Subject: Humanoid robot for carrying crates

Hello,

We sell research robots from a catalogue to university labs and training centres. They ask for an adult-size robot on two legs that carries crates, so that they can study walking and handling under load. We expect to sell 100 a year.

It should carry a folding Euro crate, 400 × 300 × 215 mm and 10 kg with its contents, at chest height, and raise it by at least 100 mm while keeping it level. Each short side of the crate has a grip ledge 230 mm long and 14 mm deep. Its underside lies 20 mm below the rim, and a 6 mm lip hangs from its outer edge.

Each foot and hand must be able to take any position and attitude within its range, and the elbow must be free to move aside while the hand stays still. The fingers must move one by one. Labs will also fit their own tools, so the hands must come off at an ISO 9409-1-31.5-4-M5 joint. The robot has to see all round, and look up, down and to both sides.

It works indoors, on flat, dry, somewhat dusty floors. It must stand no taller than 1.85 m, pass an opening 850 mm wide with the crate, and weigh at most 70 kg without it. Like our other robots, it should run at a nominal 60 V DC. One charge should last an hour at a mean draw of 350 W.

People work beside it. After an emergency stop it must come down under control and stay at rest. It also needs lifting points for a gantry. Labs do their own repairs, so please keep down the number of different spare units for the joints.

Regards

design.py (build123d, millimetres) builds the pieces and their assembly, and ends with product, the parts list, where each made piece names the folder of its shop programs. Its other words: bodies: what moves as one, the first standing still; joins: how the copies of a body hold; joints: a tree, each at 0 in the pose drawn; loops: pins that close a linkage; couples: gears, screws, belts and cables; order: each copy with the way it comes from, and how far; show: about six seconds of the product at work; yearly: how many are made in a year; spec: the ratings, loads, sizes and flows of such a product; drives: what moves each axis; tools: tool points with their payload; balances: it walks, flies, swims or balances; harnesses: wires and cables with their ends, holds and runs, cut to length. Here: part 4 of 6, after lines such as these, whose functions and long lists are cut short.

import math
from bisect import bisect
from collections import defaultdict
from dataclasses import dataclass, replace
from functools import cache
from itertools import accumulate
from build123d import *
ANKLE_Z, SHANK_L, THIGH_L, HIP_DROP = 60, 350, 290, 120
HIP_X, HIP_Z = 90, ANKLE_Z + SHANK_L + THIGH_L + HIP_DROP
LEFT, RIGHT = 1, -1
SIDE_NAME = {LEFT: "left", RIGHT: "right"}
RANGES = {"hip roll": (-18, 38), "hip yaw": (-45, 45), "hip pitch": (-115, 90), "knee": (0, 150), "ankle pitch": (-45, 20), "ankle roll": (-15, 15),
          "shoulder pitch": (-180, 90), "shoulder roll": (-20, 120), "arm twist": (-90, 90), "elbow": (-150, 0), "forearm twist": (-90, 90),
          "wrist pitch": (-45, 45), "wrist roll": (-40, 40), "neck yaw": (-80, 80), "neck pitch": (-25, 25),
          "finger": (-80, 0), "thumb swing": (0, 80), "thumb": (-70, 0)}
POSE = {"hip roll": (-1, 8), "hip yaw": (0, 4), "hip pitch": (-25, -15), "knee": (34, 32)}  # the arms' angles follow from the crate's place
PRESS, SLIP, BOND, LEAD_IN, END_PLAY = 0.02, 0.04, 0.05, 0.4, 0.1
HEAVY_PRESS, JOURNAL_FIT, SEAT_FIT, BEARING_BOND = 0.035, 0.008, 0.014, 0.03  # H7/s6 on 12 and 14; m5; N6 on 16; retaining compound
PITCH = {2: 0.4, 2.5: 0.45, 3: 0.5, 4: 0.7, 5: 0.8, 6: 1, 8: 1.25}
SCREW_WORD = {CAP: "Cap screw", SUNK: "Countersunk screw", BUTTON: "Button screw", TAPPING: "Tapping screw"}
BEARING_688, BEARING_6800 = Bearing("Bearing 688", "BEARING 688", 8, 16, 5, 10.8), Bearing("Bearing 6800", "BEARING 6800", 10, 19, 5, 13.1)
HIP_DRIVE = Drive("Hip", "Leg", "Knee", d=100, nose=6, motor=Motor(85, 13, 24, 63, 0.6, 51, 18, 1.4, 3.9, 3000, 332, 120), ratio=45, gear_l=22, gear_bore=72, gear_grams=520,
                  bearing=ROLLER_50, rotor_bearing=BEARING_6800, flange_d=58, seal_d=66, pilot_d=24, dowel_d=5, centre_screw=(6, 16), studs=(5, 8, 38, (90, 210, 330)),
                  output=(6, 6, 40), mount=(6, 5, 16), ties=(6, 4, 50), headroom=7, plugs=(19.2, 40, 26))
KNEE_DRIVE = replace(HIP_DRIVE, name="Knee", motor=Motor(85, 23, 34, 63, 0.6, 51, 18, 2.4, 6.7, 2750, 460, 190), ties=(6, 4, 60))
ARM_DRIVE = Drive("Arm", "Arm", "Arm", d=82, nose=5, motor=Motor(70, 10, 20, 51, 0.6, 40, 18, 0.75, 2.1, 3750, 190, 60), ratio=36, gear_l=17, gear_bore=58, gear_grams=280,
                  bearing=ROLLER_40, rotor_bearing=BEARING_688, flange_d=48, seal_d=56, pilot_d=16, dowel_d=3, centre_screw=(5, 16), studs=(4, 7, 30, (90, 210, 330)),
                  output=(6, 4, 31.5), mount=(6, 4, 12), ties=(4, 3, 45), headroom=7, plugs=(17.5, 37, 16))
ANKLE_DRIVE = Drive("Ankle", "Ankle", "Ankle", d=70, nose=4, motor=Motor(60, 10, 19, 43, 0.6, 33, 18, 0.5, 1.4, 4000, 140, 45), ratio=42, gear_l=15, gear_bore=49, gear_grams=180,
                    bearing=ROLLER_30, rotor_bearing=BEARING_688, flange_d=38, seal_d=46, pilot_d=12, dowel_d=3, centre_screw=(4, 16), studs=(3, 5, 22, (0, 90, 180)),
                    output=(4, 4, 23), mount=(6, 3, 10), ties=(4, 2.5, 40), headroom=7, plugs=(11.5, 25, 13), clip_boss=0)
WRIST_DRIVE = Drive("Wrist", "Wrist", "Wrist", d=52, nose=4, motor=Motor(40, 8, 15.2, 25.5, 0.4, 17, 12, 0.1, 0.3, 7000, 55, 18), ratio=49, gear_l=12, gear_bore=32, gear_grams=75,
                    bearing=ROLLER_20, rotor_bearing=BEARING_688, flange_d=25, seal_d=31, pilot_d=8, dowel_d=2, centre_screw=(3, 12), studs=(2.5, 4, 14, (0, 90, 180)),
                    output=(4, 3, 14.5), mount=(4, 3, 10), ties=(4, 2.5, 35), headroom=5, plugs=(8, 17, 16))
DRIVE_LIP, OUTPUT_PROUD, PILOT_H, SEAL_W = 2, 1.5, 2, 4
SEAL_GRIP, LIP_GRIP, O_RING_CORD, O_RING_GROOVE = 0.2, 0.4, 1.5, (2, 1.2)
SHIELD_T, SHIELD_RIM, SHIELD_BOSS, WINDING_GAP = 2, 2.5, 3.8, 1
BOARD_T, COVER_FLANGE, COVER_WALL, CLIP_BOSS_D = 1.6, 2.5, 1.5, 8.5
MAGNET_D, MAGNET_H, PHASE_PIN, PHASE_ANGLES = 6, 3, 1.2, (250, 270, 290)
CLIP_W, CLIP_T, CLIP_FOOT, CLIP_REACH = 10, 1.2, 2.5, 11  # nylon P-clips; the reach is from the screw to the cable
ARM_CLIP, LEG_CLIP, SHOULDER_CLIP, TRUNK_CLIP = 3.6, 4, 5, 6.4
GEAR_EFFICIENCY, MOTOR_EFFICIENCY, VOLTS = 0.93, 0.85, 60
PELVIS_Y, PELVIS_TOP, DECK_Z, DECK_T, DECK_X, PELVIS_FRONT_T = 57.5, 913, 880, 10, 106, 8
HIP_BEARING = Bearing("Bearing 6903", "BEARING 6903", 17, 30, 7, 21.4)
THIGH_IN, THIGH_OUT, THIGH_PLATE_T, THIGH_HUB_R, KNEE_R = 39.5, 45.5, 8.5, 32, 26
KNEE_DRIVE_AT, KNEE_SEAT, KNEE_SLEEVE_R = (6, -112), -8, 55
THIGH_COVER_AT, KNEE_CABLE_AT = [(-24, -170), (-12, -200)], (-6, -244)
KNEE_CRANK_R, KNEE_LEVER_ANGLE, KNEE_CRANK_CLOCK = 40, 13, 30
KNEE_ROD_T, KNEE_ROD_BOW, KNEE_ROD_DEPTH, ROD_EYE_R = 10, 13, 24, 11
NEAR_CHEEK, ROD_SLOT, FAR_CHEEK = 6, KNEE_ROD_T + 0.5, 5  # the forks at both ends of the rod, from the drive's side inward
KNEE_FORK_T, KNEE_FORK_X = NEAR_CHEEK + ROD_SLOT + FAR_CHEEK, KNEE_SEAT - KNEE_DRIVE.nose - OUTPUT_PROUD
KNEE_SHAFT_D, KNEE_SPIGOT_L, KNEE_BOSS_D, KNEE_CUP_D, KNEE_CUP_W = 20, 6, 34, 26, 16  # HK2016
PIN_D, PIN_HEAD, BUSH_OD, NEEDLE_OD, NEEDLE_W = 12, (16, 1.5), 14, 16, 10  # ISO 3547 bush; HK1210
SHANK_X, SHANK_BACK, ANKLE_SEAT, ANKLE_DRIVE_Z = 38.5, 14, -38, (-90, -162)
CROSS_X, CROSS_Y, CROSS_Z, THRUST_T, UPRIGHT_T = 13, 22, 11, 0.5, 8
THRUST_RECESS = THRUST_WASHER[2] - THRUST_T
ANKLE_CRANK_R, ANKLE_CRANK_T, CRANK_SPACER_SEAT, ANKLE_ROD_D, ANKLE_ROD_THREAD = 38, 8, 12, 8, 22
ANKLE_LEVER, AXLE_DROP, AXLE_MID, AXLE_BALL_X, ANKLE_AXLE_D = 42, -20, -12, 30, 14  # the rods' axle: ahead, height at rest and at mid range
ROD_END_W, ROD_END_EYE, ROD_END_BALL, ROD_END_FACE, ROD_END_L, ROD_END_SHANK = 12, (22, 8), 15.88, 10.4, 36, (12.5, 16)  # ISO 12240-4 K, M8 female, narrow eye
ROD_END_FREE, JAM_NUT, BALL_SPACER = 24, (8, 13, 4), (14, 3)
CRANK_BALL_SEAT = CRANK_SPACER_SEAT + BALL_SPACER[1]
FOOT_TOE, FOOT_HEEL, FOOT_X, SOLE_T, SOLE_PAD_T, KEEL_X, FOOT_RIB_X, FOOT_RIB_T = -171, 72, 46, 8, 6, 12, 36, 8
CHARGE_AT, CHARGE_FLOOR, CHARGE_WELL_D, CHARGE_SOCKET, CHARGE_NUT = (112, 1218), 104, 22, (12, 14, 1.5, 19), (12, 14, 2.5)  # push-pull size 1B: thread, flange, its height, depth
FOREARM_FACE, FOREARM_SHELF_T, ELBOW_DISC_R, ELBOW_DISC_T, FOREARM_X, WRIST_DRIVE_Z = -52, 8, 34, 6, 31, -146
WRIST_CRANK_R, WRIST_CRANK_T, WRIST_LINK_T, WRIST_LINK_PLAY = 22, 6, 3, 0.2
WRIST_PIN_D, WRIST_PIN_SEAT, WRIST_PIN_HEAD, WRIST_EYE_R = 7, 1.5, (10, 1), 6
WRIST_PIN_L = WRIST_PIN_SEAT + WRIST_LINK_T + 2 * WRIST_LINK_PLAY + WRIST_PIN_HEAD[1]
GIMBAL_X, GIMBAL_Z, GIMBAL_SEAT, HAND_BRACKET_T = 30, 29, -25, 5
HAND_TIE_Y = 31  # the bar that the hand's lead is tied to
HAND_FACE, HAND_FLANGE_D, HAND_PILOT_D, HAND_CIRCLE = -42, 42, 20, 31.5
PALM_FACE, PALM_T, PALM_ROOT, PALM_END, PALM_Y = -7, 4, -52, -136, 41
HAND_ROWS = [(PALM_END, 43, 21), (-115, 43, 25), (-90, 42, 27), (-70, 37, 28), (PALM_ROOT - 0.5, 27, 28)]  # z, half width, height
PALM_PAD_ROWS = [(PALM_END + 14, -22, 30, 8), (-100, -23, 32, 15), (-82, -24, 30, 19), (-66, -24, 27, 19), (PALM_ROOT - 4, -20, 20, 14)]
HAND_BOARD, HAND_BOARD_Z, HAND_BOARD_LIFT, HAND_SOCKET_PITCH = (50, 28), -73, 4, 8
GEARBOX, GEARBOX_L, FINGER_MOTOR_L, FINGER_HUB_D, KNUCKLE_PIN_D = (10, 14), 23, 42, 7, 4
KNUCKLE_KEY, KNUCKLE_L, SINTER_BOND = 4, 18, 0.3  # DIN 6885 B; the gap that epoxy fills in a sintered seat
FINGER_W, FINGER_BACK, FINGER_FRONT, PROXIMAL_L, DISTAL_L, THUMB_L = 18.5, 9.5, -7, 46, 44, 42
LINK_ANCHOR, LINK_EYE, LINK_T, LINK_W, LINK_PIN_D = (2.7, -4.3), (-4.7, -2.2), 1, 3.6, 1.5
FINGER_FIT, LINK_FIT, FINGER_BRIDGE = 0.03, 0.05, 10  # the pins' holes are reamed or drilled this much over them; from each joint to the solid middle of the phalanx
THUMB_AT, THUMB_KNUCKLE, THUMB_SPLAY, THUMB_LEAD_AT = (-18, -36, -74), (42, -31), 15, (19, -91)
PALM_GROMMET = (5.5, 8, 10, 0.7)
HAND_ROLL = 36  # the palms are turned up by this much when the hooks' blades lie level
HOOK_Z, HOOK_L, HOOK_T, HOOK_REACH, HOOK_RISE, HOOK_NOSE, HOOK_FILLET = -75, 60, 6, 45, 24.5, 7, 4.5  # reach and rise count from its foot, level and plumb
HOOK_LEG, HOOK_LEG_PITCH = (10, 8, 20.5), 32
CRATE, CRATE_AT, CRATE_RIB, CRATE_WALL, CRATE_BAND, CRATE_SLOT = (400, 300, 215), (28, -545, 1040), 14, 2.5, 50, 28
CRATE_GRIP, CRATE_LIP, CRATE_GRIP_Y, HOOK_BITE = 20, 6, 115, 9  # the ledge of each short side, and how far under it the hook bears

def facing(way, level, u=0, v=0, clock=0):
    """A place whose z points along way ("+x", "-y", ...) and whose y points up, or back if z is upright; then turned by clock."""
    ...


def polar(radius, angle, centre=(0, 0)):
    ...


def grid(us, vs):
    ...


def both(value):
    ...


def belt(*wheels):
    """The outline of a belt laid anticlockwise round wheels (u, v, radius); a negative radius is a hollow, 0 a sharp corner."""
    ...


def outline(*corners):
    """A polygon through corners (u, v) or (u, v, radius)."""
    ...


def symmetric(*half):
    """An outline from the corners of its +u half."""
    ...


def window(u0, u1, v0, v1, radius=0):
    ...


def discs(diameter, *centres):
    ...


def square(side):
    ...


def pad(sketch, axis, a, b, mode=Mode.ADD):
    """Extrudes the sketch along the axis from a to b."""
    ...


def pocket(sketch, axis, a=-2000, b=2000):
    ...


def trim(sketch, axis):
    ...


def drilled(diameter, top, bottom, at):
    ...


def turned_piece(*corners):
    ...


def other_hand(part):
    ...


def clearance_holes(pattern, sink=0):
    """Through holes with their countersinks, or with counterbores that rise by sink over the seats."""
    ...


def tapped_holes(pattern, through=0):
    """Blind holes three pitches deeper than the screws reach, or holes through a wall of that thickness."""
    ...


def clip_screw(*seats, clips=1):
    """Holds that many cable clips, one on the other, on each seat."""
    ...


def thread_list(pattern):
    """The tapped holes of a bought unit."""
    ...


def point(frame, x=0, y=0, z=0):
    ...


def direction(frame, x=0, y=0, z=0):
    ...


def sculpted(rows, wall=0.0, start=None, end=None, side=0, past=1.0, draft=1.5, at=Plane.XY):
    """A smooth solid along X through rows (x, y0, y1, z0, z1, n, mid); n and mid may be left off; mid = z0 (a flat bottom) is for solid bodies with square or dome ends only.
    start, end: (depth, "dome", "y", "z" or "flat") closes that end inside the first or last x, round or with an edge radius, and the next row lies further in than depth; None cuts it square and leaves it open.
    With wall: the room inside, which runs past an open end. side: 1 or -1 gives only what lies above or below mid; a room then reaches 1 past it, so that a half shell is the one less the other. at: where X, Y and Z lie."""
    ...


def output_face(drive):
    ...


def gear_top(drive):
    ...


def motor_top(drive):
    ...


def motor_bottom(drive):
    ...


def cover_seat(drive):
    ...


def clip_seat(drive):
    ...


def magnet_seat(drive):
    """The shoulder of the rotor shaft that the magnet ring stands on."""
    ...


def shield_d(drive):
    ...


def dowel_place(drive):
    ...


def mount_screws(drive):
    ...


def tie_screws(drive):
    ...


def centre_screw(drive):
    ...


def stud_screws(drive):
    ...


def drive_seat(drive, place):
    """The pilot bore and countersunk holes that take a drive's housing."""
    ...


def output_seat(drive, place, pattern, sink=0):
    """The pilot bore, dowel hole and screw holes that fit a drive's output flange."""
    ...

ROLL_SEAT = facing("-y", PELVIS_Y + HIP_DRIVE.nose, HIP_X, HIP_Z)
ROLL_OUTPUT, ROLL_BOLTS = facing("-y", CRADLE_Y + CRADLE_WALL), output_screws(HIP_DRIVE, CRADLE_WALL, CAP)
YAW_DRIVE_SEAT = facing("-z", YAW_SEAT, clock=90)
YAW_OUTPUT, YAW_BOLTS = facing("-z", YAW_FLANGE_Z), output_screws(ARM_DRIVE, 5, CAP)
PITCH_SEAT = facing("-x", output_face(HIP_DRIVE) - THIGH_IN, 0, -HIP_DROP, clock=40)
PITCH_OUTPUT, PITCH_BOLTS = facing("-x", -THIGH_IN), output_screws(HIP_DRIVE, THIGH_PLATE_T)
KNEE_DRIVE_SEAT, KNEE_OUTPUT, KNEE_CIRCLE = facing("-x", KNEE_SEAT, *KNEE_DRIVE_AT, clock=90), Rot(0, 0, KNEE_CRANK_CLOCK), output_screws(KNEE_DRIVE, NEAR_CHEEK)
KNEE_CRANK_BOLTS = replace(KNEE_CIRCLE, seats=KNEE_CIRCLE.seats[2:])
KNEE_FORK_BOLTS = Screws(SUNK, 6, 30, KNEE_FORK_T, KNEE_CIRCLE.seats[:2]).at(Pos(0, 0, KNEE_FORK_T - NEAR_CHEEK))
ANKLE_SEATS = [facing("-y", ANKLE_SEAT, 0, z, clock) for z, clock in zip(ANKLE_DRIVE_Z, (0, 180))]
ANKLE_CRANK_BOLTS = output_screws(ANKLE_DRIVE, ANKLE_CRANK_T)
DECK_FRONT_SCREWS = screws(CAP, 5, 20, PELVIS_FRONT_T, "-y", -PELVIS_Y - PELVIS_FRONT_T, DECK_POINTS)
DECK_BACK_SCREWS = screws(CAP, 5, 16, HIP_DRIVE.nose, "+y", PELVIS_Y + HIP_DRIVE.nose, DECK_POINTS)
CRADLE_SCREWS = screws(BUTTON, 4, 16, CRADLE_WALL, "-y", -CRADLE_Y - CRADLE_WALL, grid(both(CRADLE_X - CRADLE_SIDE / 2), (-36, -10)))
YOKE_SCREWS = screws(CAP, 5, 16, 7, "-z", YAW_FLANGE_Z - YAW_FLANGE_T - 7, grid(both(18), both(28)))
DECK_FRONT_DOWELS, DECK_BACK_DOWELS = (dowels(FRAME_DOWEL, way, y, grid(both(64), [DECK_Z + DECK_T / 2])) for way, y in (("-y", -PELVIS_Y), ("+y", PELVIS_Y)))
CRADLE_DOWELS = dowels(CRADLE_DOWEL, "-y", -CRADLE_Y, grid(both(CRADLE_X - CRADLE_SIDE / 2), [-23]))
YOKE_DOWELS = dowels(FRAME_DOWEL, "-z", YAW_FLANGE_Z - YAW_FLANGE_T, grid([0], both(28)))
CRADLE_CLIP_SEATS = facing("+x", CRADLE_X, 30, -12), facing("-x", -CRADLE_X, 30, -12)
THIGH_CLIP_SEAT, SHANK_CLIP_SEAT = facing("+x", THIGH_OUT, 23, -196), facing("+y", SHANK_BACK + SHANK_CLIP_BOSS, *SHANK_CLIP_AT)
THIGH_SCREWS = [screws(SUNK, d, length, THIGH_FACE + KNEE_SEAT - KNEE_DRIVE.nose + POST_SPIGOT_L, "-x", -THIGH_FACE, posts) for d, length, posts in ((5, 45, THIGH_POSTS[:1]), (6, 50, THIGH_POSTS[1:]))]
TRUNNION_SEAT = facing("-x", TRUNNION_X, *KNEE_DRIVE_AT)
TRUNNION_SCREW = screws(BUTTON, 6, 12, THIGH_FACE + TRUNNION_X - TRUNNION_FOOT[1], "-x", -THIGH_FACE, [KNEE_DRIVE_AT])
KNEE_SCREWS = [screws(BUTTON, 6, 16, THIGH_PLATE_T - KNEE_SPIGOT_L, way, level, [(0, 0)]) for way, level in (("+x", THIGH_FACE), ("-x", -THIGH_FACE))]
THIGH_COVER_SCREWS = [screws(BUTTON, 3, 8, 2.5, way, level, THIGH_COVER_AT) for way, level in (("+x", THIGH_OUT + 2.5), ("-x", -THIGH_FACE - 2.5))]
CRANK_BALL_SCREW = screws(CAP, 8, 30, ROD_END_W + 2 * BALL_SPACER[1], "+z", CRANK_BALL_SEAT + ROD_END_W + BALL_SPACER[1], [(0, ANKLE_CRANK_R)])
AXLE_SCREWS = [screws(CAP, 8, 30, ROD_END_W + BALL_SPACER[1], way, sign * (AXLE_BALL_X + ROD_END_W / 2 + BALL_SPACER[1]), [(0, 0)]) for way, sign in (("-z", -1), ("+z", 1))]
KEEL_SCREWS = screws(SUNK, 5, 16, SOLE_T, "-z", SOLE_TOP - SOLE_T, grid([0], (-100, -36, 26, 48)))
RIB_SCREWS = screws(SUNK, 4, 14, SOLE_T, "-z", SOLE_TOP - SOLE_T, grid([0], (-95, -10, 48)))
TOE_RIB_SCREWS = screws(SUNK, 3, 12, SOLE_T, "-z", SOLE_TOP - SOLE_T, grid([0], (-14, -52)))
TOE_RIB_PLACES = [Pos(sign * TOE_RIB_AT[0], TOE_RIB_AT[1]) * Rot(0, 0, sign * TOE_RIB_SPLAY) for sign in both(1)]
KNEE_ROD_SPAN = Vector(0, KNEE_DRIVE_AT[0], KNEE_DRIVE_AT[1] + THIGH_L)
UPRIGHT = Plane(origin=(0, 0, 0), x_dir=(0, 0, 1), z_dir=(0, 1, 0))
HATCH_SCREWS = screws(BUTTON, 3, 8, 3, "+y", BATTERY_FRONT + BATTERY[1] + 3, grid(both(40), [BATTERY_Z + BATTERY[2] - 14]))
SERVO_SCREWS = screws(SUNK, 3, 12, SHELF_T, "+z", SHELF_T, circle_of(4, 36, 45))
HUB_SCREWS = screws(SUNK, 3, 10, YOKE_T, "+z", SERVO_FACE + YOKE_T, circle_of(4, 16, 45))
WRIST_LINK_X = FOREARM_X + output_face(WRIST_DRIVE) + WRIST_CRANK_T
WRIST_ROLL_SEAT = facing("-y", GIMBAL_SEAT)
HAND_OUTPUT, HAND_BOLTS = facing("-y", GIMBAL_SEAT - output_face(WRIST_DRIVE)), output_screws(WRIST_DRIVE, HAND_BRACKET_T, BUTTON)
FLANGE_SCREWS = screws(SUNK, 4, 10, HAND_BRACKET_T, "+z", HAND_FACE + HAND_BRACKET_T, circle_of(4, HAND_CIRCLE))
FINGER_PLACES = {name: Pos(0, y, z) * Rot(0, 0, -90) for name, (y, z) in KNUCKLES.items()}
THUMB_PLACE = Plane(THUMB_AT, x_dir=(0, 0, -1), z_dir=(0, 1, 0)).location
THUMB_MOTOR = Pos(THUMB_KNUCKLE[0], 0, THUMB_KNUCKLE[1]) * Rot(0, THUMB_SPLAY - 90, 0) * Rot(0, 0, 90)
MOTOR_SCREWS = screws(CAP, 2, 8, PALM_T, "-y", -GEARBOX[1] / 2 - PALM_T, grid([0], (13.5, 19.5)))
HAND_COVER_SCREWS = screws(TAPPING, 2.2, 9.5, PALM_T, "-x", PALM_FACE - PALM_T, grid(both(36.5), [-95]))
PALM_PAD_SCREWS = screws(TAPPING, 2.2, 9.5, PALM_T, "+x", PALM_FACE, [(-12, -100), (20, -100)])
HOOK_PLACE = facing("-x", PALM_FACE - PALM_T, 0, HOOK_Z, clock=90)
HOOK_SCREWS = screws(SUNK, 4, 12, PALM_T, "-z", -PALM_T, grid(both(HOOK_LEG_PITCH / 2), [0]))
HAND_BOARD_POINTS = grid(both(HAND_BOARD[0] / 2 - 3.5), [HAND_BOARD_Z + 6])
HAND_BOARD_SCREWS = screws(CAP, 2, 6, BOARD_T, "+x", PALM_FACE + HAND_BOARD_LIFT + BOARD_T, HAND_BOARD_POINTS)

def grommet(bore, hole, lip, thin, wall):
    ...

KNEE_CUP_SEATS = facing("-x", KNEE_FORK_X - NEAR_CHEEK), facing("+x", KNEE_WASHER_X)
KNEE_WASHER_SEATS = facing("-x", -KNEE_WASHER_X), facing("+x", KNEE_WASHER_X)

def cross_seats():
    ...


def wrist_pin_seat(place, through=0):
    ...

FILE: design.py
def make_wrist_pin():
    """A screw through it clamps its foot to the floor of a reamed seat; its head keeps the link on."""
    d, (head, high), top = WRIST_PIN_D - SLIP, WRIST_PIN_HEAD, WRIST_PIN_L - WRIST_PIN_SEAT
    return turned_piece((3.2, -WRIST_PIN_SEAT), (d, -WRIST_PIN_SEAT, 0.2), (d, top - high), (head, top - high), (head, top), (3.2, top))


@cache
def make_wrist_gimbal_left():
    """Holds the wrist roll drive between two trunnions; the link takes hold of its lever."""
    front = GIMBAL_SEAT - WRIST_DRIVE.nose
    with BuildPart() as gimbal:
        pad(window(*both(GIMBAL_X), *both(GIMBAL_Z), 17), "y", front, GIMBAL_SEAT)
        pad(window(-GIMBAL_X, 0, -8, 8), "y", GIMBAL_SEAT, 8)
        pad(window(0, GIMBAL_X, -12, 12), "y", GIMBAL_SEAT, WRIST_CRANK_R + 6)
        pocket(discs(WRIST_DRIVE.d + 1), "y", GIMBAL_SEAT, 40)
        for sign in both(1):
            pad(discs(BEARING_688.bore + 2), "x", sign * GIMBAL_X, sign * FOREARM_X)
            pad(discs(BEARING_688.bore + JOURNAL_FIT), "x", sign * FOREARM_X, sign * (FOREARM_X + BEARING_688.width))
        pad(discs(9, (WRIST_CRANK_R, 0)), "x", GIMBAL_X, WRIST_LINK_X)
        wrist_pin_seat(facing("+x", WRIST_LINK_X, WRIST_CRANK_R))
        drive_seat(WRIST_DRIVE, WRIST_ROLL_SEAT)
    return gimbal.part


def make_wrist_gimbal_right():
    return other_hand(make_wrist_gimbal_left())


def make_hand_bracket():
    face, half = HAND_OUTPUT.position.Y, HAND_FLANGE_D / 2 + 1
    with BuildPart() as bracket:
        pad(belt((0, 0, 14), (-half, HAND_FACE + HAND_BRACKET_T, 0), (-half, HAND_FACE, 0), (half, HAND_FACE, 0), (half, HAND_FACE + HAND_BRACKET_T, 0)), "y", face - HAND_BRACKET_T, face)
        pad(symmetric((half, face), (half, 8, 14), (7, HAND_TIE_Y, 4)), "z", HAND_FACE, HAND_FACE + HAND_BRACKET_T)
        pocket(discs(HAND_PILOT_D), "z")
        pocket(discs(4.5, (0, HAND_TIE_Y - 5.5)), "z")
        output_seat(WRIST_DRIVE, HAND_OUTPUT, HAND_BOLTS)
        clearance_holes(FLANGE_SCREWS)
    return bracket.part


# ======== Hand
@cache
def make_palm_left():
    with BuildPart() as palm:
        pad(symmetric((PALM_Y, PALM_END, 4), (PALM_Y, -86, 30), (28, -62, 10), (HAND_FLANGE_D / 2, PALM_ROOT - 4, 6.5), (HAND_FLANGE_D / 2, PALM_ROOT)), "x", PALM_FACE - PALM_T, PALM_FACE)
        pad(window(*both(HAND_FLANGE_D / 2), *both(HAND_FLANGE_D / 2), 10), "z", PALM_ROOT, HAND_FACE)
        pad(discs(HAND_PILOT_D - SLIP), "z", HAND_FACE, HAND_FACE + PILOT_H)
        pad(discs(5, *HAND_BOARD_POINTS), "x", PALM_FACE, PALM_FACE + HAND_BOARD_LIFT)
        pocket(discs(PALM_GROMMET[1], THUMB_LEAD_AT), "x")
        tapped_holes(FLANGE_SCREWS, HAND_FACE - PALM_ROOT)
        tapped_holes(HAND_BOARD_SCREWS, HAND_BOARD_LIFT + PALM_T)
        for place in (*FINGER_PLACES.values(), THUMB_PLACE):
            clearance_holes(MOTOR_SCREWS.at(place))
        clearance_holes(HAND_COVER_SCREWS)
        clearance_holes(PALM_PAD_SCREWS)
        clearance_holes(HOOK_SCREWS.at(HOOK_PLACE))
    return palm.part


def make_palm_right():
    return other_hand(make_palm_left())


def hook_legs(grow=0):
    long, wide, _ = HOOK_LEG
    with BuildSketch(mode=Mode.PRIVATE) as sketch:
        with GridLocations(HOOK_LEG_PITCH, 0, 2, 1):
            Rectangle(long + 2 * grow, wide + 2 * grow)
    return sketch.sketch


def make_crate_hook():
    """It carries the crate, so that the fingers only steady it. Two legs stand on the palm; the blade lies level, and its nose stands behind the lip of the crate's ledge."""
    (long, wide, tall), top, slant = HOOK_LEG, HOOK_RISE - HOOK_NOSE, math.radians(HAND_ROLL)
    level = lambda out, up, radius: (*polar(out, 90 - HAND_ROLL, polar(up, 180 - HAND_ROLL)), radius)
    on_leg = lambda y, up, radius: (y, (up + y * math.cos(slant)) / math.sin(slant), radius)
    with BuildPart() as hook:
        pad(outline((wide / 2, 0), on_leg(wide / 2, top - HOOK_T, 10), level(HOOK_REACH, top - HOOK_T, 6), level(HOOK_REACH, HOOK_RISE, 1), level(HOOK_REACH - HOOK_T, HOOK_RISE, 1),
                    level(HOOK_REACH - HOOK_T, top, HOOK_FILLET), on_leg(-wide / 2, top, 10), (-wide / 2, 0)), "x", *both(HOOK_L / 2))
        pocket(window(*both((HOOK_LEG_PITCH - long) / 2), 0, tall), "y")
        for sign in both(1):
            pocket(window(sign * (HOOK_LEG_PITCH + long) / 2, sign * HOOK_L, 0, tall), "y")
        tapped_holes(HOOK_SCREWS)
    return hook.part


def make_palm_grommet():
    return grommet(*PALM_GROMMET, PALM_T)


def hand_shell(rows, way, face, pattern, closed):
    """A half shell on one face of the palm, with bosses for its screws."""
    plane = Plane(origin=(face, 0, 0), x_dir=(0, 0, 1), z_dir=(way, 0, 0))
    rows = [(z, *sorted((-way * y0, -way * y1)), -high, high, 3.5, 0) for z, y0, y1, high in rows]
    with BuildPart() as room:
        add(sculpted(rows, 1.6, side=1, past=-1.6 if closed else 1, draft=0, at=plane))
        drilled(6, 0, -40, pattern.seats)
    with BuildPart() as shell:
        add(sculpted(rows, side=1, draft=0, at=plane))
        add(room.part, mode=Mode.SUBTRACT)
        tapped_holes(pattern)
        if closed:
            pocket(window(THUMB_AT[0] - 8, 0, THUMB_AT[2] - 6, THUMB_AT[2] + 6), "y", -50, THUMB_AT[1] + GEARBOX_L + 1)
            extrude(HOOK_PLACE * hook_legs(0.5), amount=40, mode=Mode.SUBTRACT)
        else:
            pocket(window(-6.5, 6.5, HAND_BOARD_Z + 5, 0, 2), "x")  # for the hand's plug
            pocket(window(face - 3, face + 6, HAND_BOARD_Z + 6, HAND_BOARD_Z + 14, 2), "y")  # for the thumb's lead
    return shell.part


def make_hand_cover():
    return hand_shell([(z, -y, y, high) for z, y, high in HAND_ROWS], 1, PALM_FACE, HAND_COVER_SCREWS, False)


@cache
def make_palm_pad_left():
    return hand_shell(PALM_PAD_ROWS, -1, PALM_FACE - PALM_T, PALM_PAD_SCREWS, True)


def make_palm_pad_right():
    return other_hand(make_palm_pad_left())


def make_hand_board():
    with BuildPart() as board:
        pad(window(*both(HAND_BOARD[0] / 2), *both(HAND_BOARD[1] / 2)), "z", 0, BOARD_T)
        pocket(discs(2.2, *[(y, z - HAND_BOARD_Z) for y, z in HAND_BOARD_POINTS]), "z")
    return board.part


def make_finger_motor():
    """Its output hub lies along x at the knuckle; a finger points along -z and closes toward -y."""
    x, y = GEARBOX[0] / 2, GEARBOX[1] / 2
    with BuildPart() as motor:
        pad(belt((0, 0, y), (y, GEARBOX_L, 0), (-y, GEARBOX_L, 0)), "x", -x, x)
        pad(discs(GEARBOX[0] - 0.4), "z", GEARBOX_L, FINGER_MOTOR_L)
        pocket(discs(FINGER_HUB_D + 0.1), "x")
        pocket(discs(FINGER_HUB_D + 1.1), "x", -1.05, 1.05)
        pocket(discs(LINK_PIN_D, LINK_ANCHOR), "x", x - 4.6, x)
        tapped_holes(MOTOR_SCREWS)
    return motor.part


def make_finger_hub():
    with BuildPart() as hub:
        pad(discs(FINGER_HUB_D), "x", *both(GEARBOX[0] / 2))
        pad(discs(FINGER_HUB_D + 1), "x", -1, 1)
        pocket(square(KNUCKLE_KEY + BOND), "x")
    return hub.part


def make_knuckle_key():
    with BuildPart() as key:
        pad(square(KNUCKLE_KEY), "x", *both(KNUCKLE_L / 2))
    return key.part


def finger_body(rows, **ends):
    """rows: (z, half width, front, back)"""
    return sculpted([(z, -x, x, front, back, (3.5, 5), 0) for z, x, front, back in rows], draft=0, at=UPRIGHT, **ends)


def knuckle_slot(bottom):
    pocket(window(-GEARBOX[0] / 2 - 0.3, GEARBOX[0] / 2 + LINK_T + 0.6, -20, GEARBOX[1] / 2 + 0.3), "z", bottom, 20)


def make_proximal_phalanx():
    """Forked at both ends, and solid behind the pad but for the link's slot."""
    x = FINGER_W / 2
    with BuildPart() as phalanx:
        pad(symmetric((x, FINGER_FRONT, 1.5), (x, FINGER_BACK, 5)), "z", -PROXIMAL_L - 7, 7)
        trim(window(FINGER_FRONT - 0.5, FINGER_BACK + 0.5, -PROXIMAL_L - 6.5, 6.5, 7.5), "x")
        knuckle_slot(-PROXIMAL_L - 20)
        pad(window(-GEARBOX[0] / 2 - 1, GEARBOX[0] / 2 - 0.3, FINGER_FRONT, GEARBOX[1] / 2 + 1), "z", FINGER_BRIDGE - PROXIMAL_L, -FINGER_BRIDGE)
        pocket(square(KNUCKLE_KEY + SINTER_BOND), "x")
        pocket(discs(KNUCKLE_PIN_D, (0, -PROXIMAL_L)), "x")  # reamed to a slip fit
    return phalanx.part


def make_distal_phalanx():
    x = FINGER_W / 2
    with BuildPart() as phalanx:
        add(finger_body([(-DISTAL_L, x - 1.5, -7, 7), (-24, x - 0.3, -8, 8.5), (-9, x, -7, FINGER_BACK)], start=(9, "dome")))
        pad(belt((0, 0, GEARBOX[1] / 2), (-6, -12, 0), (7, -12, 0)), "x", *both(GEARBOX[0] / 2))
        pocket(discs(KNUCKLE_PIN_D + FINGER_FIT), "x")
        pocket(discs(LINK_PIN_D + LINK_FIT, LINK_EYE), "x")
    return phalanx.part


def make_finger_pad():
    with BuildPart() as cushion:
        pad(window(*both(FINGER_W / 2 - 1.5), 13 - PROXIMAL_L, -13, 3), "z", 0, 2)
    return cushion.part


def link_span(curl=0, tip=0):
    """From the link's anchor on the gearbox to its pin in the fingertip."""
    return (Rot(curl, 0, 0) * Pos(0, 0, -PROXIMAL_L) * Rot(tip, 0, 0) * Pos(0, *LINK_EYE)).position - Vector(0, *LINK_ANCHOR)


def make_finger_link():
    ends = (0, 0), (0, -link_span().length)
    with BuildPart() as link:
        pad(belt(*[(*end, LINK_W / 2) for end in ends]), "z", 0, LINK_T)
        pocket(discs(LINK_PIN_D + LINK_FIT, *ends), "z")
    return link.part


def make_thumb_base():
    """A fork on the swing motor's hub, and a sleeve round the motor that bends the thumb."""
    x, y = GEARBOX[0] / 2 + 0.3, GEARBOX[1] / 2
    with BuildPart() as bore:
        pad(window(-x, x, -y, y + 0.4), "z", 0, GEARBOX_L + 0.5)
        pad(discs(2 * x - 0.2), "z", 0, 70)
    with BuildPart() as base:
        pad(belt((0, 0, 6.5), (-6.5, -22, 0), (6.5, -22, 0)), "x", *both(FINGER_W / 2))
        add(THUMB_MOTOR * finger_body([(10.5, 11, -12, 11), (22, 12.5, -13, 12), (38, 12, -11, 12), (52, 9, -9, 9)]))
        add(THUMB_MOTOR * bore.part, mode=Mode.SUBTRACT)
        pocket(window(-20, 20, -y - 0.6, 20), "x", -x, x)
        pocket(square(KNUCKLE_KEY + SINTER_BOND), "x")
        clearance_holes(MOTOR_SCREWS.at(THUMB_MOTOR), sink=6)
    return base.part


def make_thumb_tip():
    with BuildPart() as tip:
        add(finger_body([(-THUMB_L, 9, -8, 8), (-20, 11, -9, 10.5), (6, 10.5, -6.5, 10)], start=(11, "dome")))
        knuckle_slot(-GEARBOX[1] / 2 - 1)
        pocket(square(KNUCKLE_KEY + SINTER_BOND), "x")
    return tip.part


# ======== The folding crate that it carries
def make_crate():
    (x, y, top), rib, wall = (CRATE[0] / 2, CRATE[1] / 2, CRATE[2]), CRATE_RIB, CRATE_WALL
    band = top - CRATE_BAND
    with BuildPart() as crate:
        pad(window(-x, x, -y, y, 8), "z", 0, top)
        pocket(window(*both(x - rib - wall), *both(y - rib - wall)), "z", wall, top)
        with BuildSketch(mode=Mode.PRIVATE) as long_side:
            add(window(-112, 112, 42, band - 10))
            for x0, x1 in ((-80, -CRATE_SLOT - 3), both(CRATE_SLOT), (CRATE_SLOT + 3, 80)):
                add(window(x0, x1, band + 8, top - 10))
            for sign in both(1):
                for (x0, x1), (z0, z1) in grid(((115, 140), (143, 166)), ((42, 102), (105, band - 3))) + grid(((88, 112), (118, 164)), [(band + 1, top - 10)]) + grid(((12, 118), (150, 166)), [(22, 38)]):
                    add(window(sign * x0, sign * x1, z0, z1))
                for z in range(22, 110, 18):
                    add(window(sign * 172, sign * 194, z, z + 14))
            add(symmetric((92, 42), (92, 82, 12)), mode=Mode.SUBTRACT)  # the label frame
            add(symmetric((74, 42), (74, 69, 8)))
            add(symmetric((38, 42), (38, 61, 6)), mode=Mode.SUBTRACT)
            add(symmetric((21, 42), (21, 53, 3)))
        with BuildSketch(mode=Mode.PRIVATE) as short_side:
            add(window(*both(CRATE_GRIP_Y), -1, top - CRATE_GRIP))  # the way up to the grip ledge
            for sign in both(1):
                for (y0, y1), (z0, z1) in grid([(118, 138)], ((22, 90), (93, band), (band + 3, top - 8))):
                    add(window(sign * y0, sign * y1, z0, z1))
        for sign in both(1):
            pocket(long_side.sketch, "y", sign * (y - rib), sign * y)
            pocket(short_side.sketch, "x", sign * (x - rib), sign * x)
            pad(window(*both(CRATE_GRIP_Y), top - CRATE_GRIP - CRATE_LIP, top - CRATE_GRIP), "x", sign * (x - wall), sign * x)
            pad(symmetric((0, band - 22, 200), (62, band - 12, 5), (62, band + 4, 3)), "y", sign * (y - rib), sign * (y + 2))  # latch
            for middle in (-45, -15, 15, 45):
                pocket(window(middle - 13.5, middle + 13.5, band - 7, band + 1.5), "y", sign * (y - 4), sign * (y + 2))
                pocket(window(2 * middle - 4, 2 * middle + 4, top - 9, top - 2), "y", sign * (y - rib - wall), sign * (y - 6))  # catches for a lid
        pocket(window(*both(CRATE_SLOT - 1), band + 16, top - 12, 4), "y")  # hand slots
    return crate.part


# ======== Layout: where each copy stands, what moves with it, and the order of assembly
PIECES, PLACES, BODIES = {}, defaultdict(list), defaultdict(list, torso=[])
JOINS, JOINTS, LOOPS, COUPLES, DRIVES, TOOLS, ORDER = [], [], [], [], [], [], []
FRAMES, CLIPS, SCREW_SIZES = {}, {}, {}
AL7075, AL6061, STEEL, NYLON = "aluminium 7075-T6", "aluminium 6061-T6", "alloy steel 42CrMo4", "PA12"
BLACK, GREY, BRIGHT = "#1b1c1e anodised aluminium", "#4a4b4e anodised aluminium", "aluminium"
WHITE_PAINT, BLACK_PAINT = "#f1f1ee paint", "#111214 paint"


def made(material, finish, *names):
    for name in names:
        PIECES[name] = {"folder": name.lower().replace(" ", "_"), "material": material, "finish": finish}


def bought(name, what, material=None, finish=None, grams=None, **more):
    PIECES[name] = {key: value for key, value in dict(bought=what, material=material, finish=finish, grams=grams, **more).items() if value}


def handed(*names):
    return [f"{name} {side}" for name in names for side in SIDE_NAME.values()]


def sided(side, place):
    """The same place on the other side of the body, for a piece that is symmetric about its own x = 0."""
    if side == LEFT:
        return place
    plane = Plane(place)
    flip = lambda v: Vector(-v.X, v.Y, v.Z)
    return Plane(flip(plane.origin), x_dir=-flip(plane.x_dir), z_dir=flip(plane.z_dir)).location


@dataclass
class Link:
    """A body with its frame. Places and ways are given as on the left side."""
    body: str
    frame: Location
    side: int = LEFT

    def at(self, place):
        return replace(self, frame=self.frame * sided(self.side, place))

    def point(self, x=0, y=0, z=0):
        return point(self.frame, self.side * x, y, z)

    def way(self, x=0, y=0, z=0):
        return direction(self.frame, self.side * x, y, z)

    def own(self, name):
        return f"{name} {SIDE_NAME[self.side]}"

    def copy(self, piece, place=Location(), turned_round=False):
        """turned_round: the piece is symmetric about y = 0, and is turned about z for the right side."""
        PLACES[piece].append(self.at(place).frame * Rot(0, 0, 180 if turned_round and self.side == RIGHT else 0))
        BODIES[self.body].append(f"{piece}-{len(PLACES[piece])}")
        return BODIES[self.body][-1]

    def step(self, steps, names, *moves):
        """moves: from its place outward."""
        if len(moves) > 1:
            steps.append({"put": names, "path": [self.way(*move) for move in moves]})
        else:
            steps.append({"put": names, "from": self.way(*Vector(moves[0]).normalized()), "travel": round(Vector(moves[0]).length, 1)} if moves else {"put": names})

    def put(self, steps, piece, *moves, place=Location(), turned_round=False, join=None):
        name = self.copy(piece, place, turned_round)
        self.step(steps, [name], *moves)
        if join:
            JOINS.append([name, *join])
        return name

    def put_group(self, steps, name, inside, *moves):
        steps.append({"group": name, "steps": inside})
        self.step(steps, ["@" + name], *moves)

    def screw(self, steps, pattern, travel=0, *onward):
        piece = f"{SCREW_WORD[pattern.kind]} {pattern.size}"
        bought(piece, f"{pattern.kind} {pattern.size}", finish="blackened steel")
        SCREW_SIZES[piece] = (pattern.kind, pattern.d, pattern.length)
        names = [self.copy(piece, seat) for seat in pattern.seats]
        self.at(pattern.seats[0]).step(steps, names, (0, 0, travel or pattern.length + 1), *onward)
        return names

    def dowel(self, steps, pattern, into):
        piece = f"Dowel {pattern.d}x{pattern.length}"
        bought(piece, f"ISO2338 {pattern.d}x{pattern.length}")
        for seat in pattern.seats:
            self.at(seat).put(steps, piece, (0, 0, pattern.length), place=Pos(0, 0, -pattern.length / 2), join=(into, "press"))

    def clip(self, steps, seat, *leads):
        """Cable clips under one screw. leads: (name, size, angle); at angle 0 the cable lies on the seat's +y side and runs along its x."""
        for k, (name, size, angle) in enumerate(leads):
            foot = self.at(seat * Pos(0, 0, k * CLIP_FOOT) * Rot(0, 0, angle))
            copy = foot.put(steps, f"Cable clip {size}", (0, 0, 10))
            CLIPS[self.own(name)] = {"by": copy, "at": foot.point(0, CLIP_REACH, CLIP_T + size / 2), "along": foot.way(1, 0, 0)}
        self.screw(steps, clip_screw(seat, clips=len(leads)))

    def hinge(self, name, body, origin, axis, angle=None, limits=None, paired=True):
        """The next link, turned to its pose about an axis through origin."""
        angle = POSE[name][self.side == RIGHT] if angle is None else angle
        limits = limits or RANGES.get(name)
        prefix = SIDE_NAME[self.side] + " " if paired else ""
        JOINTS.append({"name": prefix + name, "type": "hinge", "on": self.body, "moves": prefix + body, "at": self.point(*origin), "axis": [self.side * v for v in self.way(*axis)]})
        if limits:
            JOINTS[-1]["range"] = [round(limit - angle, 2) for limit in limits]
        FRAMES[prefix + body] = replace(self.at(Location(origin, axis, angle)), body=prefix + body)
        return FRAMES[prefix + body]


def fit_bearing(steps, bearing, outer, inner, place, travel, seat=None, shaft=None, held="press"):
    """outer, inner: the links that carry the rings; place is on the outer one."""
    names = [outer.copy(f"{bearing.name} outer ring", place), replace(outer, body=inner.body).copy(f"{bearing.name} inner ring", place)]
    for name, share in zip(names, (0.58, 0.42)):
        bought(name.rpartition("-")[0], bearing.sold_as, *(("bearing steel", "ground steel", round(share * bearing.grams, 1)) if bearing.grams else ()))
    outer.at(place).step(steps, names, (0, 0, travel))
    JOINS.extend([name, other, how] for name, other, how in zip(names, (seat, shaft), (held, "press")) if other)
    return names


def root_of(error, low, high):
    """Where error passes through nought between low and high."""
    for _ in range(50):
        middle = (low + high) / 2
        low, high = (middle, high) if (error(middle) > 0) == (error(low) > 0) else (low, middle)
    return low


DRIVER_BOARDS = {}


def build_drive(drive, joint, case, output):
    """The steps that build one drive. case: the fixed link at the mounting face; output: the moving link at the output face."""
    size, frame, gears, motor, steps = drive.name, drive.frame, drive.gears, drive.motor, []
    output, rotor = output.at(Pos(0, 0, -output_face(drive))), replace(case, body=f"{joint} rotor")
    made(AL7075, BLACK, f"{frame} gear housing", f"{frame} output flange")
    made(AL6061, BLACK, f"{size} motor housing", f"{frame} drive cover")
    made(AL7075, BRIGHT, f"{frame} front shield", f"{frame} back shield", f"{size} rotor shaft")
    made("FR4", "green", f"{frame} driver board")
    made(NYLON, BLACK_PAINT, f"{frame} plug hood")
    motor_name = f"frameless torque motor {motor.outside} x {motor.stack}, bore {motor.bore}, {motor.rated} N m, 60 V, phase pins"
    reducer = f"two-stage planetary reducer set {drive.bearing.outside}, {drive.ratio} to 1, hexagon input"
    bought(f"{size} stator", motor_name, "laminated silicon steel and copper", "copper", motor.stator_grams)
    bought(f"{size} magnet ring", motor_name, "steel ring with neodymium magnets", "nickel", motor.rotor_grams)
    bought(f"{gears} ring gear", reducer, "nitrided steel", "blackened steel", round(0.42 * drive.gear_grams))
    bought(f"{gears} planet carrier", reducer, "case-hardened steel", "steel", round(0.56 * drive.gear_grams), threads=thread_list(centre_screw(drive)) + thread_list(stud_screws(drive)))
    bought(f"{gears} sun gear", reducer, "case-hardened steel", "steel", round(0.02 * drive.gear_grams))
    bought(f"{frame} lip seal", f"shaft seal {drive.flange_d} x {drive.seal_d} x {SEAL_W}, NBR", "rubber NBR", "black rubber", round(drive.seal_d / 16))
    bought(f"{frame} O-ring", f"ORING {shield_d(drive) - 2 * O_RING_CORD:g}x{O_RING_CORD}")
    bought("Encoder magnet", f"sensor magnet {MAGNET_D} x {MAGNET_H}, magnetised across its diameter, 0.27 T", "bonded ferrite", "dark grey plastic", 0.3)  # the angle sensor works from 16 to 31 mT
    dowel = f"{drive.dowel_d}x{2 * drive.dowel_d + 2}"
    bought(f"Dowel {dowel}", f"ISO2338 {dowel}")
    from_front, from_back = (0, 0, 40), (0, 0, -80)

    gear_case = case.put(steps, f"{frame} gear housing")
    _, inner_ring = fit_bearing(steps, drive.bearing, case, output, Pos(0, 0, gear_top(drive)), -40)
    case.put(steps, f"{frame} lip seal", from_front, place=Pos(0, 0, drive.nose - SEAL_W - 0.5), join=(gear_case, "press"))
    flange = output.put(steps, f"{frame} output flange", from_front, join=(inner_ring, "glue"))
    ring_gear, carrier, sun = case.copy(f"{gears} ring gear"), output.copy(f"{gears} planet carrier"), rotor.copy(f"{gears} sun gear")
    case.step(steps, [ring_gear, carrier, sun], from_back)
    output.screw(steps, centre_screw(drive), 30)
    output.screw(steps, stud_screws(drive), 30)
    output.put(steps, f"Dowel {dowel}", from_front, place=Pos(0, 0, output_face(drive) - drive.dowel_d - 1) * dowel_place(drive), join=(flange, "press"))

    front, back, bearing_seat = Pos(0, 0, motor_top(drive)), Pos(0, 0, motor_bottom(drive)) * Rot(0, 180, 0), Pos(0, 0, -SHIELD_T - SHIELD_BOSS)
    shield = case.put(steps, f"{frame} front shield", from_back, place=front)
    rings = fit_bearing(steps, drive.rotor_bearing, case, rotor, front * bearing_seat, -30, seat=shield, held="glue")
    spool = []
    shaft = rotor.put(spool, f"{size} rotor shaft", join=(sun, "glue"))
    JOINS.append([rings[1], shaft, "press"])
    magnets = rotor.put(spool, f"{size} magnet ring", from_front, place=Pos(0, 0, magnet_seat(drive)), join=(shaft, "glue"))
    rotor.put(spool, "Encoder magnet", from_back, place=Pos(0, 0, motor_bottom(drive)), join=(shaft, "glue"))
    case.put_group(steps, f"{joint} rotor group", spool, from_back)
    wound = []
    housing = case.put(wound, f"{size} motor housing")
    stator = case.put(wound, f"{size} stator", from_back, join=(housing, "glue"))
    case.put_group(steps, f"{joint} stator group", wound, from_back)
    shield = case.put(steps, f"{frame} back shield", from_back, place=back)
    fit_bearing(steps, drive.rotor_bearing, case, rotor, back * bearing_seat, 30, seat=shield, shaft=shaft, held="glue")
    case.put(steps, f"{frame} O-ring", from_back, place=back * Pos(0, 0, SHIELD_RIM - O_RING_GROOVE[1] / 2))
    board = case.put(steps, f"{frame} driver board", from_back, place=back * Pos(0, 0, SHIELD_RIM), join=(stator, "solder"))
    cover = case.put(steps, f"{frame} drive cover", from_back, place=Pos(0, 0, cover_seat(drive)))
    case.screw(steps, tie_screws(drive))
    case.put(steps, f"{frame} plug hood", (0, 0, -20), place=Pos(0, 0, cover_seat(drive)), join=(cover, "glue"))

    axis = next(j["axis"] for j in JOINTS if j["name"] == joint)
    JOINTS.append({"name": rotor.body, "type": "hinge", "on": case.body, "moves": rotor.body, "at": case.point(), "axis": axis})
    housing_moves = any(j["name"] == joint and j["moves"] == case.body for j in JOINTS)
    COUPLES.append({"follows": rotor.body, "drive": joint, "ratio": -drive.ratio if housing_moves else drive.ratio, "between": [sun, carrier], "unit": True})
    gain = drive.ratio * GEAR_EFFICIENCY
    DRIVES.append({"joint": joint, "by": [stator, magnets], "rated": round(gain * motor.rated, 1), "peak": math.floor(gain * motor.peak), "speed": round(6 * motor.rpm / drive.ratio)})
    DRIVER_BOARDS[joint] = board
    return steps


def through_linkage(joint, lever=1, shared=None):
    """The last drive works this joint through its crank and a rod; lever is the joint's arm over the crank's."""
    drive = DRIVES[-1]
    drive.update(joint=joint, rated=round(lever * drive["rated"], 1), peak=math.floor(lever * drive["peak"]), speed=round(drive["speed"] / lever))
    if shared:
        drive["with"] = shared


made(AL7075, BLACK, "Pelvis deck", "Pelvis back plate", "Pelvis front plate", "Hip cradle", "Hip front plate", "Knee rod", "Ankle crank",
     "Sole plate", "Foot keel", "Foot rib", "Toe rib", *handed("Hip yoke", "Thigh plate", "Thigh frame", "Knee crank", "Shank"))
made(AL7075, BRIGHT, "Yaw flange")
made(STEEL, "blackened steel", "Ankle cross", "Ankle axle", "Ball spacer", "Long ankle rod", "Short ankle rod")
made("bearing steel 100Cr6", "ground steel", "Knee shaft", "Knee trunnion", "Knee rod pin", "Ankle pin")
made("rubber", "black rubber", "Toe pad", "Heel pad")
bought("Needle bearing", "open drawn cup with needles, bore 12, seat 16, 10 wide", "bearing steel", "steel", 4.6)
bought("Knee bearing", "open drawn cup with needles, bore 20, seat 26, 16 wide, 19.6 kN at rest", "bearing steel", "steel", 19)
bought("Knee rod bush", "wrapped steel bush with bronze and PTFE lining 12 x 14 x 10, 16 kN", "steel", "bronze", 3)
bought("Knee crank bush", "wrapped steel bush with bronze and PTFE lining 14 x 16 x 8, 28 kN at rest", "steel", "bronze", 3)
bought("Knee thrust washer", "steel thrust washer with bronze and PTFE lining 22 x 38 x 1.5", "steel", "bronze", 8.5)
bought("Thrust washer", "bronze thrust washer with PTFE lining 12.3 x 19 x 1", "bronze", "bronze", 1.4)
ROD_END = "rod end M8, female, bore 8, narrow eye, 10 kN, tilts 18 degrees"
bought("Rod end body", ROD_END, "zinc steel", "zinc steel", 30, threads=[{"male": False, "d": 8, "pitch": PITCH[8], "from": [0, 0, -ROD_END_L], "to": [0, 0, ROD_END_SHANK[1] - ROD_END_L]}])
bought("Rod end ball", ROD_END, "bearing steel", "chrome", 10)
bought("Knee grommet", "soft cable bush for a hole of 19 in a wall of 6", "rubber", "black rubber", 1)
bought("Jam nut", "ISO4035 M8")
for clip_size in (ARM_CLIP, LEG_CLIP, SHOULDER_CLIP, TRUNK_CLIP):
    bought(f"Cable clip {clip_size}", f"nylon P-clip {clip_size} mm, 10 wide, M4, black", "PA6", "black plastic", 0.6, flexible=True)


def leg_reach(side):
    """The ankle's frame under the hip, in the carrying pose, as on the left side."""
    roll, yaw, pitch, knee = (POSE[name][side == RIGHT] for name in ("hip roll", "hip yaw", "hip pitch", "knee"))
    return lambda bend=knee: Rot(0, -roll, 0) * Rot(0, 0, yaw) * Pos(0, 0, -HIP_DROP) * Rot(pitch, 0, 0) * Pos(0, 0, -THIGH_L) * Rot(bend, 0, 0) * Pos(0, 0, -SHANK_L)


LEG_DROP = leg_reach(LEFT)().position.Z
TORSO = FRAMES["torso"] = Link("torso", Pos(0, 0, ANKLE_Z - LEG_DROP - HIP_Z))

def build_foot(steps, shank, frame, knee):
    """Cross and foot, with the sole level."""
    up = direction(leg_reach(shank.side)(knee).inverse(), 0, 0, 1)
    cross = shank.hinge("ankle pitch", "ankle cross", (0, 0, -SHANK_L), (1, 0, 0), math.degrees(math.atan2(-up[1], up[2])))
    foot = cross.hinge("ankle roll", "foot", (0, 0, 0), (0, 1, 0), math.degrees(math.asin(up[0])))
    joint, sole = [], []
    block = cross.put(joint, "Ankle cross")
    for seat, _ in cross_seats():
        cross.at(seat).put(joint, "Needle bearing", (0, 0, 15), place=Pos(0, 0, -THRUST_RECESS - NEEDLE_W), join=(block, "press"))
        cross.at(seat).put(joint, "Thrust washer", (0, 0, 5), place=Pos(0, 0, -THRUST_RECESS), join=(block, "glue"))
    shank.put_group(steps, cross.body, joint, (0, 0, -50))
    keel = foot.put(sole, "Foot keel")
    foot.put(sole, "Ankle axle", (50, 0, 0), place=facing("+x", 0, -ANKLE_LEVER, AXLE_DROP), join=(keel, "press"))
    plate = foot.put(sole, "Sole plate", (0, 0, -20))
    foot.screw(sole, KEEL_SCREWS)
    for x in both(FOOT_RIB_X):
        foot.put(sole, "Foot rib", (0, 0, 70), place=Pos(x, 0, 0))
        foot.screw(sole, RIB_SCREWS.at(Pos(x, 0, 0)))
    for place in TOE_RIB_PLACES:
        foot.put(sole, "Toe rib", (0, 0, 50), place=place)
        foot.screw(sole, TOE_RIB_SCREWS.at(place))
    for tread in ("Toe pad", "Heel pad"):
        foot.put(sole, tread, (0, 0, -10), join=(plate, "glue"))
    foot.put_group(steps, foot.body, sole, (0, 0, -50))
    for seat, axis in cross_seats():
        link, eye = (shank, frame) if axis == "x" else (foot, keel)
        replace(cross, body=link.body).at(seat).put(steps, "Ankle pin", (0, 0, 20), place=Pos(0, 0, THRUST_T + UPRIGHT_T), join=(eye, "press"))
    return foot


def build_ankle_drive(steps, shank, foot, which):
    """0: the upper drive, whose crank points inward; 1: the lower one, whose crank points outward."""
    z, outward, word = ANKLE_DRIVE_Z[which], (-1, 1)[which], ("inner", "outer")[which]
    face = facing("-y", ANKLE_SEAT - output_face(ANKLE_DRIVE), clock=-90 * outward)
    ball = face * Pos(0, ANKLE_CRANK_R, CRANK_BALL_SEAT + ROD_END_W / 2)
    axle = foot.at(facing("+x", 0, -ANKLE_LEVER, AXLE_DROP))
    low, length = Vector(axle.point(0, 0, outward * AXLE_BALL_X)), SHANK_L + z - AXLE_MID
    angle = root_of(lambda a: (Vector(shank.at(Location((0, 0, z), (0, 1, 0), a) * ball).point()) - low).length - length, -70, 70)
    crank = shank.hinge(f"{word} ankle crank", f"{word} ankle crank", (0, 0, z), (0, 1, 0), angle)
    case = shank.at(ANKLE_SEATS[which])
    case.put_group(steps, crank.body + " drive", build_drive(ANKLE_DRIVE, crank.body, case, crank.at(face)), (0, 0, -90))
    axes = [f"{SIDE_NAME[shank.side]} ankle {way}" for way in ("pitch", "roll")]
    through_linkage(axes[which], (ANKLE_LEVER, AXLE_BALL_X)[which] / ANKLE_CRANK_R, axes[1 - which])  # both motors work both axes, so each axis has twice this torque
    case.screw(steps, mount_screws(ANKLE_DRIVE))
    arm = crank.at(face).put(steps, "Ankle crank", (0, 0, 20))
    crank.at(face).screw(steps, ANKLE_CRANK_BOLTS)
    crank.at(face).put(steps, "Ball spacer", (0, 0, 10), place=Pos(0, ANKLE_CRANK_R, CRANK_SPACER_SEAT), join=(arm, "glue"))

    high = Vector(crank.at(ball).point())
    along = (high - low).normalized()
    rod, parts = Link(f"{SIDE_NAME[shank.side]} {word} ankle rod", Plane(high, x_dir=Vector(shank.way(0, 1, 0)).cross(along), z_dir=along).location), []
    rod.put(parts, ("Long ankle rod", "Short ankle rod")[which])
    for end, holder in ((rod, crank.at(ball)), (rod.at(Pos(0, 0, -length) * Rot(180, 0, 90)), axle.at(Pos(0, 0, outward * AXLE_BALL_X)))):
        end.put(parts, "Jam nut", (0, 0, 20), place=Pos(0, 0, -ROD_END_L - JAM_NUT[2]))
        end.step(parts, [end.copy("Rod end body"), holder.copy("Rod end ball")], (0, 0, 20))
    axle.put_group(steps, rod.body, parts, (0, 0, 0.01 * outward), (-80, 0, 0))
    for holder, pattern in ((crank.at(face), CRANK_BALL_SCREW), (axle, AXLE_SCREWS[which])):  # each screw brings a spacer on its shank
        head, bolt = holder.at(pattern.seats[0]), []
        screw, = holder.screw(bolt, pattern)
        head.put(bolt, "Ball spacer", (0, 0, -pattern.length - 1), place=Rot(180, 0, 0))
        head.put_group(steps, screw + " with spacer", bolt, (0, 0, pattern.length + 1))
    JOINTS.append({"name": rod.body, "type": "ball", "on": crank.body, "moves": rod.body, "at": list(high), "axis": list(along)})
    LOOPS.append({"type": "ball", "between": [rod.body, foot.body], "at": list(low), "axis": axle.way(0, 0, 1)})


def build_leg(side):
    name, body = SIDE_NAME[side], replace(TORSO, side=side)
    knee = root_of(lambda bend: leg_reach(side)(bend).position.Z - LEG_DROP, -POSE["hip pitch"][side == RIGHT], 80)  # both soles stand on the floor
    cradle = body.hinge("hip roll", "hip cradle", (HIP_X, 0, HIP_Z), (0, -1, 0))
    yoke = cradle.hinge("hip yaw", "hip yoke", (0, 0, 0), (0, 0, 1))
    thigh = yoke.hinge("hip pitch", "thigh", (0, 0, -HIP_DROP), (1, 0, 0))
    shank = thigh.hinge("knee", "shank", (0, 0, -THIGH_L), (1, 0, 0), knee)
    crank = thigh.hinge("knee crank", "knee crank", (0, *KNEE_DRIVE_AT), (1, 0, 0), knee + KNEE_LEVER_ANGLE)
    lean = math.degrees(math.atan2(KNEE_ROD_SPAN.Y, KNEE_ROD_SPAN.Z))
    rod = crank.hinge("knee rod", "knee rod", (KNEE_FORK_X - NEAR_CHEEK - ROD_SLOT / 2, 0, KNEE_CRANK_R), (1, 0, 0), -knee - KNEE_LEVER_ANGLE - lean).at(Pos(0, 0, -KNEE_ROD_SPAN.length))
    LOOPS.append({"between": [rod.body, shank.body], "at": rod.point(), "axis": rod.way(1, 0, 0)})

    case = body.at(ROLL_SEAT)
    case.put_group(ORDER, f"{name} hip roll drive", build_drive(HIP_DRIVE, f"{name} hip roll", case, cradle.at(ROLL_OUTPUT)), (0, 0, -40))
    case.screw(ORDER, mount_screws(HIP_DRIVE))
    case.clip(ORDER, clip_seat(HIP_DRIVE), ("hip roll out", LEG_CLIP, 0))
    saddle = cradle.put(ORDER, "Hip cradle", (0, -140, 0))
    cradle.at(ROLL_OUTPUT).screw(ORDER, ROLL_BOLTS)
    case = cradle.at(YAW_DRIVE_SEAT)
    cradle.put_group(ORDER, f"{name} hip yaw drive", build_drive(ARM_DRIVE, f"{name} hip yaw", case, yoke.at(YAW_OUTPUT)), (0, 0, 12), (0, -120, 0))
    case.screw(ORDER, mount_screws(ARM_DRIVE))
    cradle.clip(ORDER, CRADLE_CLIP_SEATS[0], ("hip yaw in", LEG_CLIP, 0))
    cradle.dowel(ORDER, CRADLE_DOWELS, saddle)
    front = cradle.put(ORDER, "Hip front plate", (0, -30, 0))
    cradle.screw(ORDER, CRADLE_SCREWS)
    flange = yoke.put(ORDER, "Yaw flange", (0, 0, -20))
    yoke.at(YAW_OUTPUT).screw(ORDER, YAW_BOLTS, 20)
    yoke.dowel(ORDER, YOKE_DOWELS, flange)
    yoke.put(ORDER, yoke.own("Hip yoke"), (0, 0, -20))
    yoke.screw(ORDER, YOKE_SCREWS, 40)
    case = yoke.at(PITCH_SEAT)
    case.put_group(ORDER, f"{name} hip pitch drive", build_drive(HIP_DRIVE, f"{name} hip pitch", case, thigh.at(PITCH_OUTPUT)), (0, 0, -110))
    case.screw(ORDER, mount_screws(HIP_DRIVE))
    case.clip(ORDER, clip_seat(HIP_DRIVE), ("hip pitch in", TRUNK_CLIP, 90), ("hip pitch out", TRUNK_CLIP, -90))

    lower = []
    frame = shank.put(lower, shank.own("Shank"))
    for cup_seat, washer_seat in zip(KNEE_CUP_SEATS, KNEE_WASHER_SEATS):
        shank.at(cup_seat).put(lower, "Knee bearing", (0, 0, 40), place=Pos(0, 0, -KNEE_CUP_W), join=(frame, "press"))
        shank.at(washer_seat).put(lower, "Knee thrust washer", (0, 0, 10), join=(frame, "glue"))
    shank.clip(lower, SHANK_CLIP_SEAT, ("ankle in", LEG_CLIP, -90))
    foot = build_foot(lower, shank, frame, knee)
    for which in (1, 0):
        build_ankle_drive(lower, shank, foot, which)

    leg, bushed, link = [], [], []
    cheek = thigh.put(leg, thigh.own("Thigh frame"))
    thigh.put(leg, "Knee grommet", (12, 0, 0), place=facing("+x", THIGH_IN, *KNEE_CABLE_AT), join=(cheek, "snap"))
    thigh.clip(leg, THIGH_CLIP_SEAT, ("knee out", LEG_CLIP, 90))
    case, fork = thigh.at(KNEE_DRIVE_SEAT), crank.at(facing("-x", KNEE_FORK_X))
    case.put_group(leg, f"{name} knee drive", build_drive(KNEE_DRIVE, crank.body, case, fork.at(KNEE_OUTPUT)), (0, 0, -70))
    through_linkage(f"{name} knee")
    case.screw(leg, mount_screws(KNEE_DRIVE))
    case.clip(leg, clip_seat(KNEE_DRIVE), ("knee in", TRUNK_CLIP, 60))
    arm = fork.put(bushed, fork.own("Knee crank"))
    fork.put(bushed, "Knee crank bush", (0, 0, 12), place=Pos(0, 0, NEAR_CHEEK + ROD_SLOT), join=(arm, "press"))
    fork.put_group(leg, crank.body, bushed, (0, 0, 20))
    for pattern in (KNEE_CRANK_BOLTS, KNEE_FORK_BOLTS):
        fork.at(KNEE_OUTPUT).screw(leg, pattern)
    bar = rod.put(link, "Knee rod")
    for z in (0, KNEE_ROD_SPAN.length):
        rod.put(link, "Knee rod bush", (-15, 0, 0), place=facing("-x", KNEE_ROD_T / 2, 0, z), join=(bar, "press"))
    rod.put_group(leg, rod.body, link, (0, -30, -30))
    pin_seat = facing("-x", -ROD_SLOT / 2 - FAR_CHEEK)
    replace(rod, body=crank.body).put(leg, "Knee rod pin", (-30, 0, 0), place=Pos(0, 0, KNEE_ROD_SPAN.length) * pin_seat, join=(arm, "press"))
    thigh.put_group(leg, f"{name} lower leg", lower, (0, 0, -90))
    thigh.put(leg, "Knee shaft", (-90, 0, 0), place=facing("+x", 0, 0, -THIGH_L))
    thigh.screw(leg, KNEE_SCREWS[0].at(Pos(0, 0, -THIGH_L)))
    replace(rod, body=shank.body).put(leg, "Knee rod pin", (-30, 0, 0), place=pin_seat, join=(frame, "press"))
    trunnion = thigh.put(leg, "Knee trunnion", (-15, 0, 0), place=TRUNNION_SEAT)
    thigh.put(leg, thigh.own("Thigh plate"), (-50, 0, 0), join=(trunnion, "glue"))
    for pattern in (*THIGH_SCREWS, KNEE_SCREWS[1].at(Pos(0, 0, -THIGH_L)), TRUNNION_SCREW):
        thigh.screw(leg, pattern)
    thigh.put(leg, thigh.own("Thigh cover"), (0, -90, 0))
    for pattern in THIGH_COVER_SCREWS:
        thigh.screw(leg, pattern, 14)
    thigh.put_group(ORDER, f"{name} leg", leg, (-8, 0, 0), (0, 0, -120))
    thigh.at(PITCH_OUTPUT).screw(ORDER, PITCH_BOLTS)
    return cradle, front


def build_pelvis():
    deck = TORSO.put(ORDER, "Pelvis deck")
    for pattern in (DECK_BACK_DOWELS, DECK_FRONT_DOWELS):
        TORSO.dowel(ORDER, pattern, deck)
    TORSO.put(ORDER, "Pelvis back plate", (0, 20, 0))
    TORSO.screw(ORDER, DECK_BACK_SCREWS)
    hips = [build_leg(side) for side in (LEFT, RIGHT)]
    plate = TORSO.put(ORDER, "Pelvis front plate", (0, -30, 0))
    TORSO.screw(ORDER, DECK_FRONT_SCREWS)
    for cradle, stub in hips:
        fit_bearing(ORDER, HIP_BEARING, TORSO, cradle, facing("-y", HIP_BEARING.width - PELVIS_Y - PELVIS_FRONT_T, cradle.side * HIP_X, HIP_Z), 20, plate, stub, held="glue")


made(AL6061, BLACK, "Torso front plate", "Torso back plate", "Torso top plate", "Torso side web", "Battery shelf", "Shoulder cheek", "Shoulder cup", "Neck post", "Neck bracket", "Nod cap")
made(AL7075, BLACK, "Head yoke")
made("aluminium 5052-H32", BLACK, "Fan panel")
made("ABS", WHITE_PAINT, "Chest shell", "Back shell")
made("ABS", BLACK_PAINT, "Waist front cover", "Waist back cover", "Helmet crown")
made(NYLON, WHITE_PAINT, "Belly cover")
made(NYLON, BLACK_PAINT, "Battery hatch", "Collar", "Shoulder cap", "Helmet frame", *handed("Thigh cover"))
made(NYLON, "#b4b5b6 paint", *handed("Helmet trim"))
made("FR4", "green", "Power board")
SERVO = "servo actuator 46 x 48, 60 V 30 W, CAN, 3 N m rated, 8 N m peak"
bought("Servo case", SERVO, "aluminium", BLACK, 170, threads=thread_list(SERVO_SCREWS))
bought("Servo hub", SERVO, "aluminium", BLACK, 30, threads=thread_list(HUB_SCREWS))
BATTERY_PACK = "protected lithium-ion battery pack 16S, 59.2 V 6 Ah, 30 A and 90 A for seconds, with on-off button, management board with CAN port, and 30 A slow fuse"
bought("Battery", BATTERY_PACK, "cells in an ABS case", "dark grey plastic", 2700, threads=thread_list(HATCH_SCREWS))  # it is charged in the robot; the hatch is for service
bought("Brake resistor", "wirewound resistor in an aluminium housing, 15 ohm, size 50", "aluminium", "#b8963c anodised aluminium", 32)
bought("Thermal switch", "bimetal thermal protector 20 x 7.5 x 3.6 with leads, opens at 90 C", "steel", "steel", 2)
bought("Charge socket", "push-pull panel socket size 1B, two touch-proof contacts, 15 A 250 V, 5000 matings", "brass", "chrome", 11,
       threads=[{"male": True, "d": CHARGE_SOCKET[0], "pitch": 1, "from": [0, 0, 0], "to": [0, 0, -9]}])
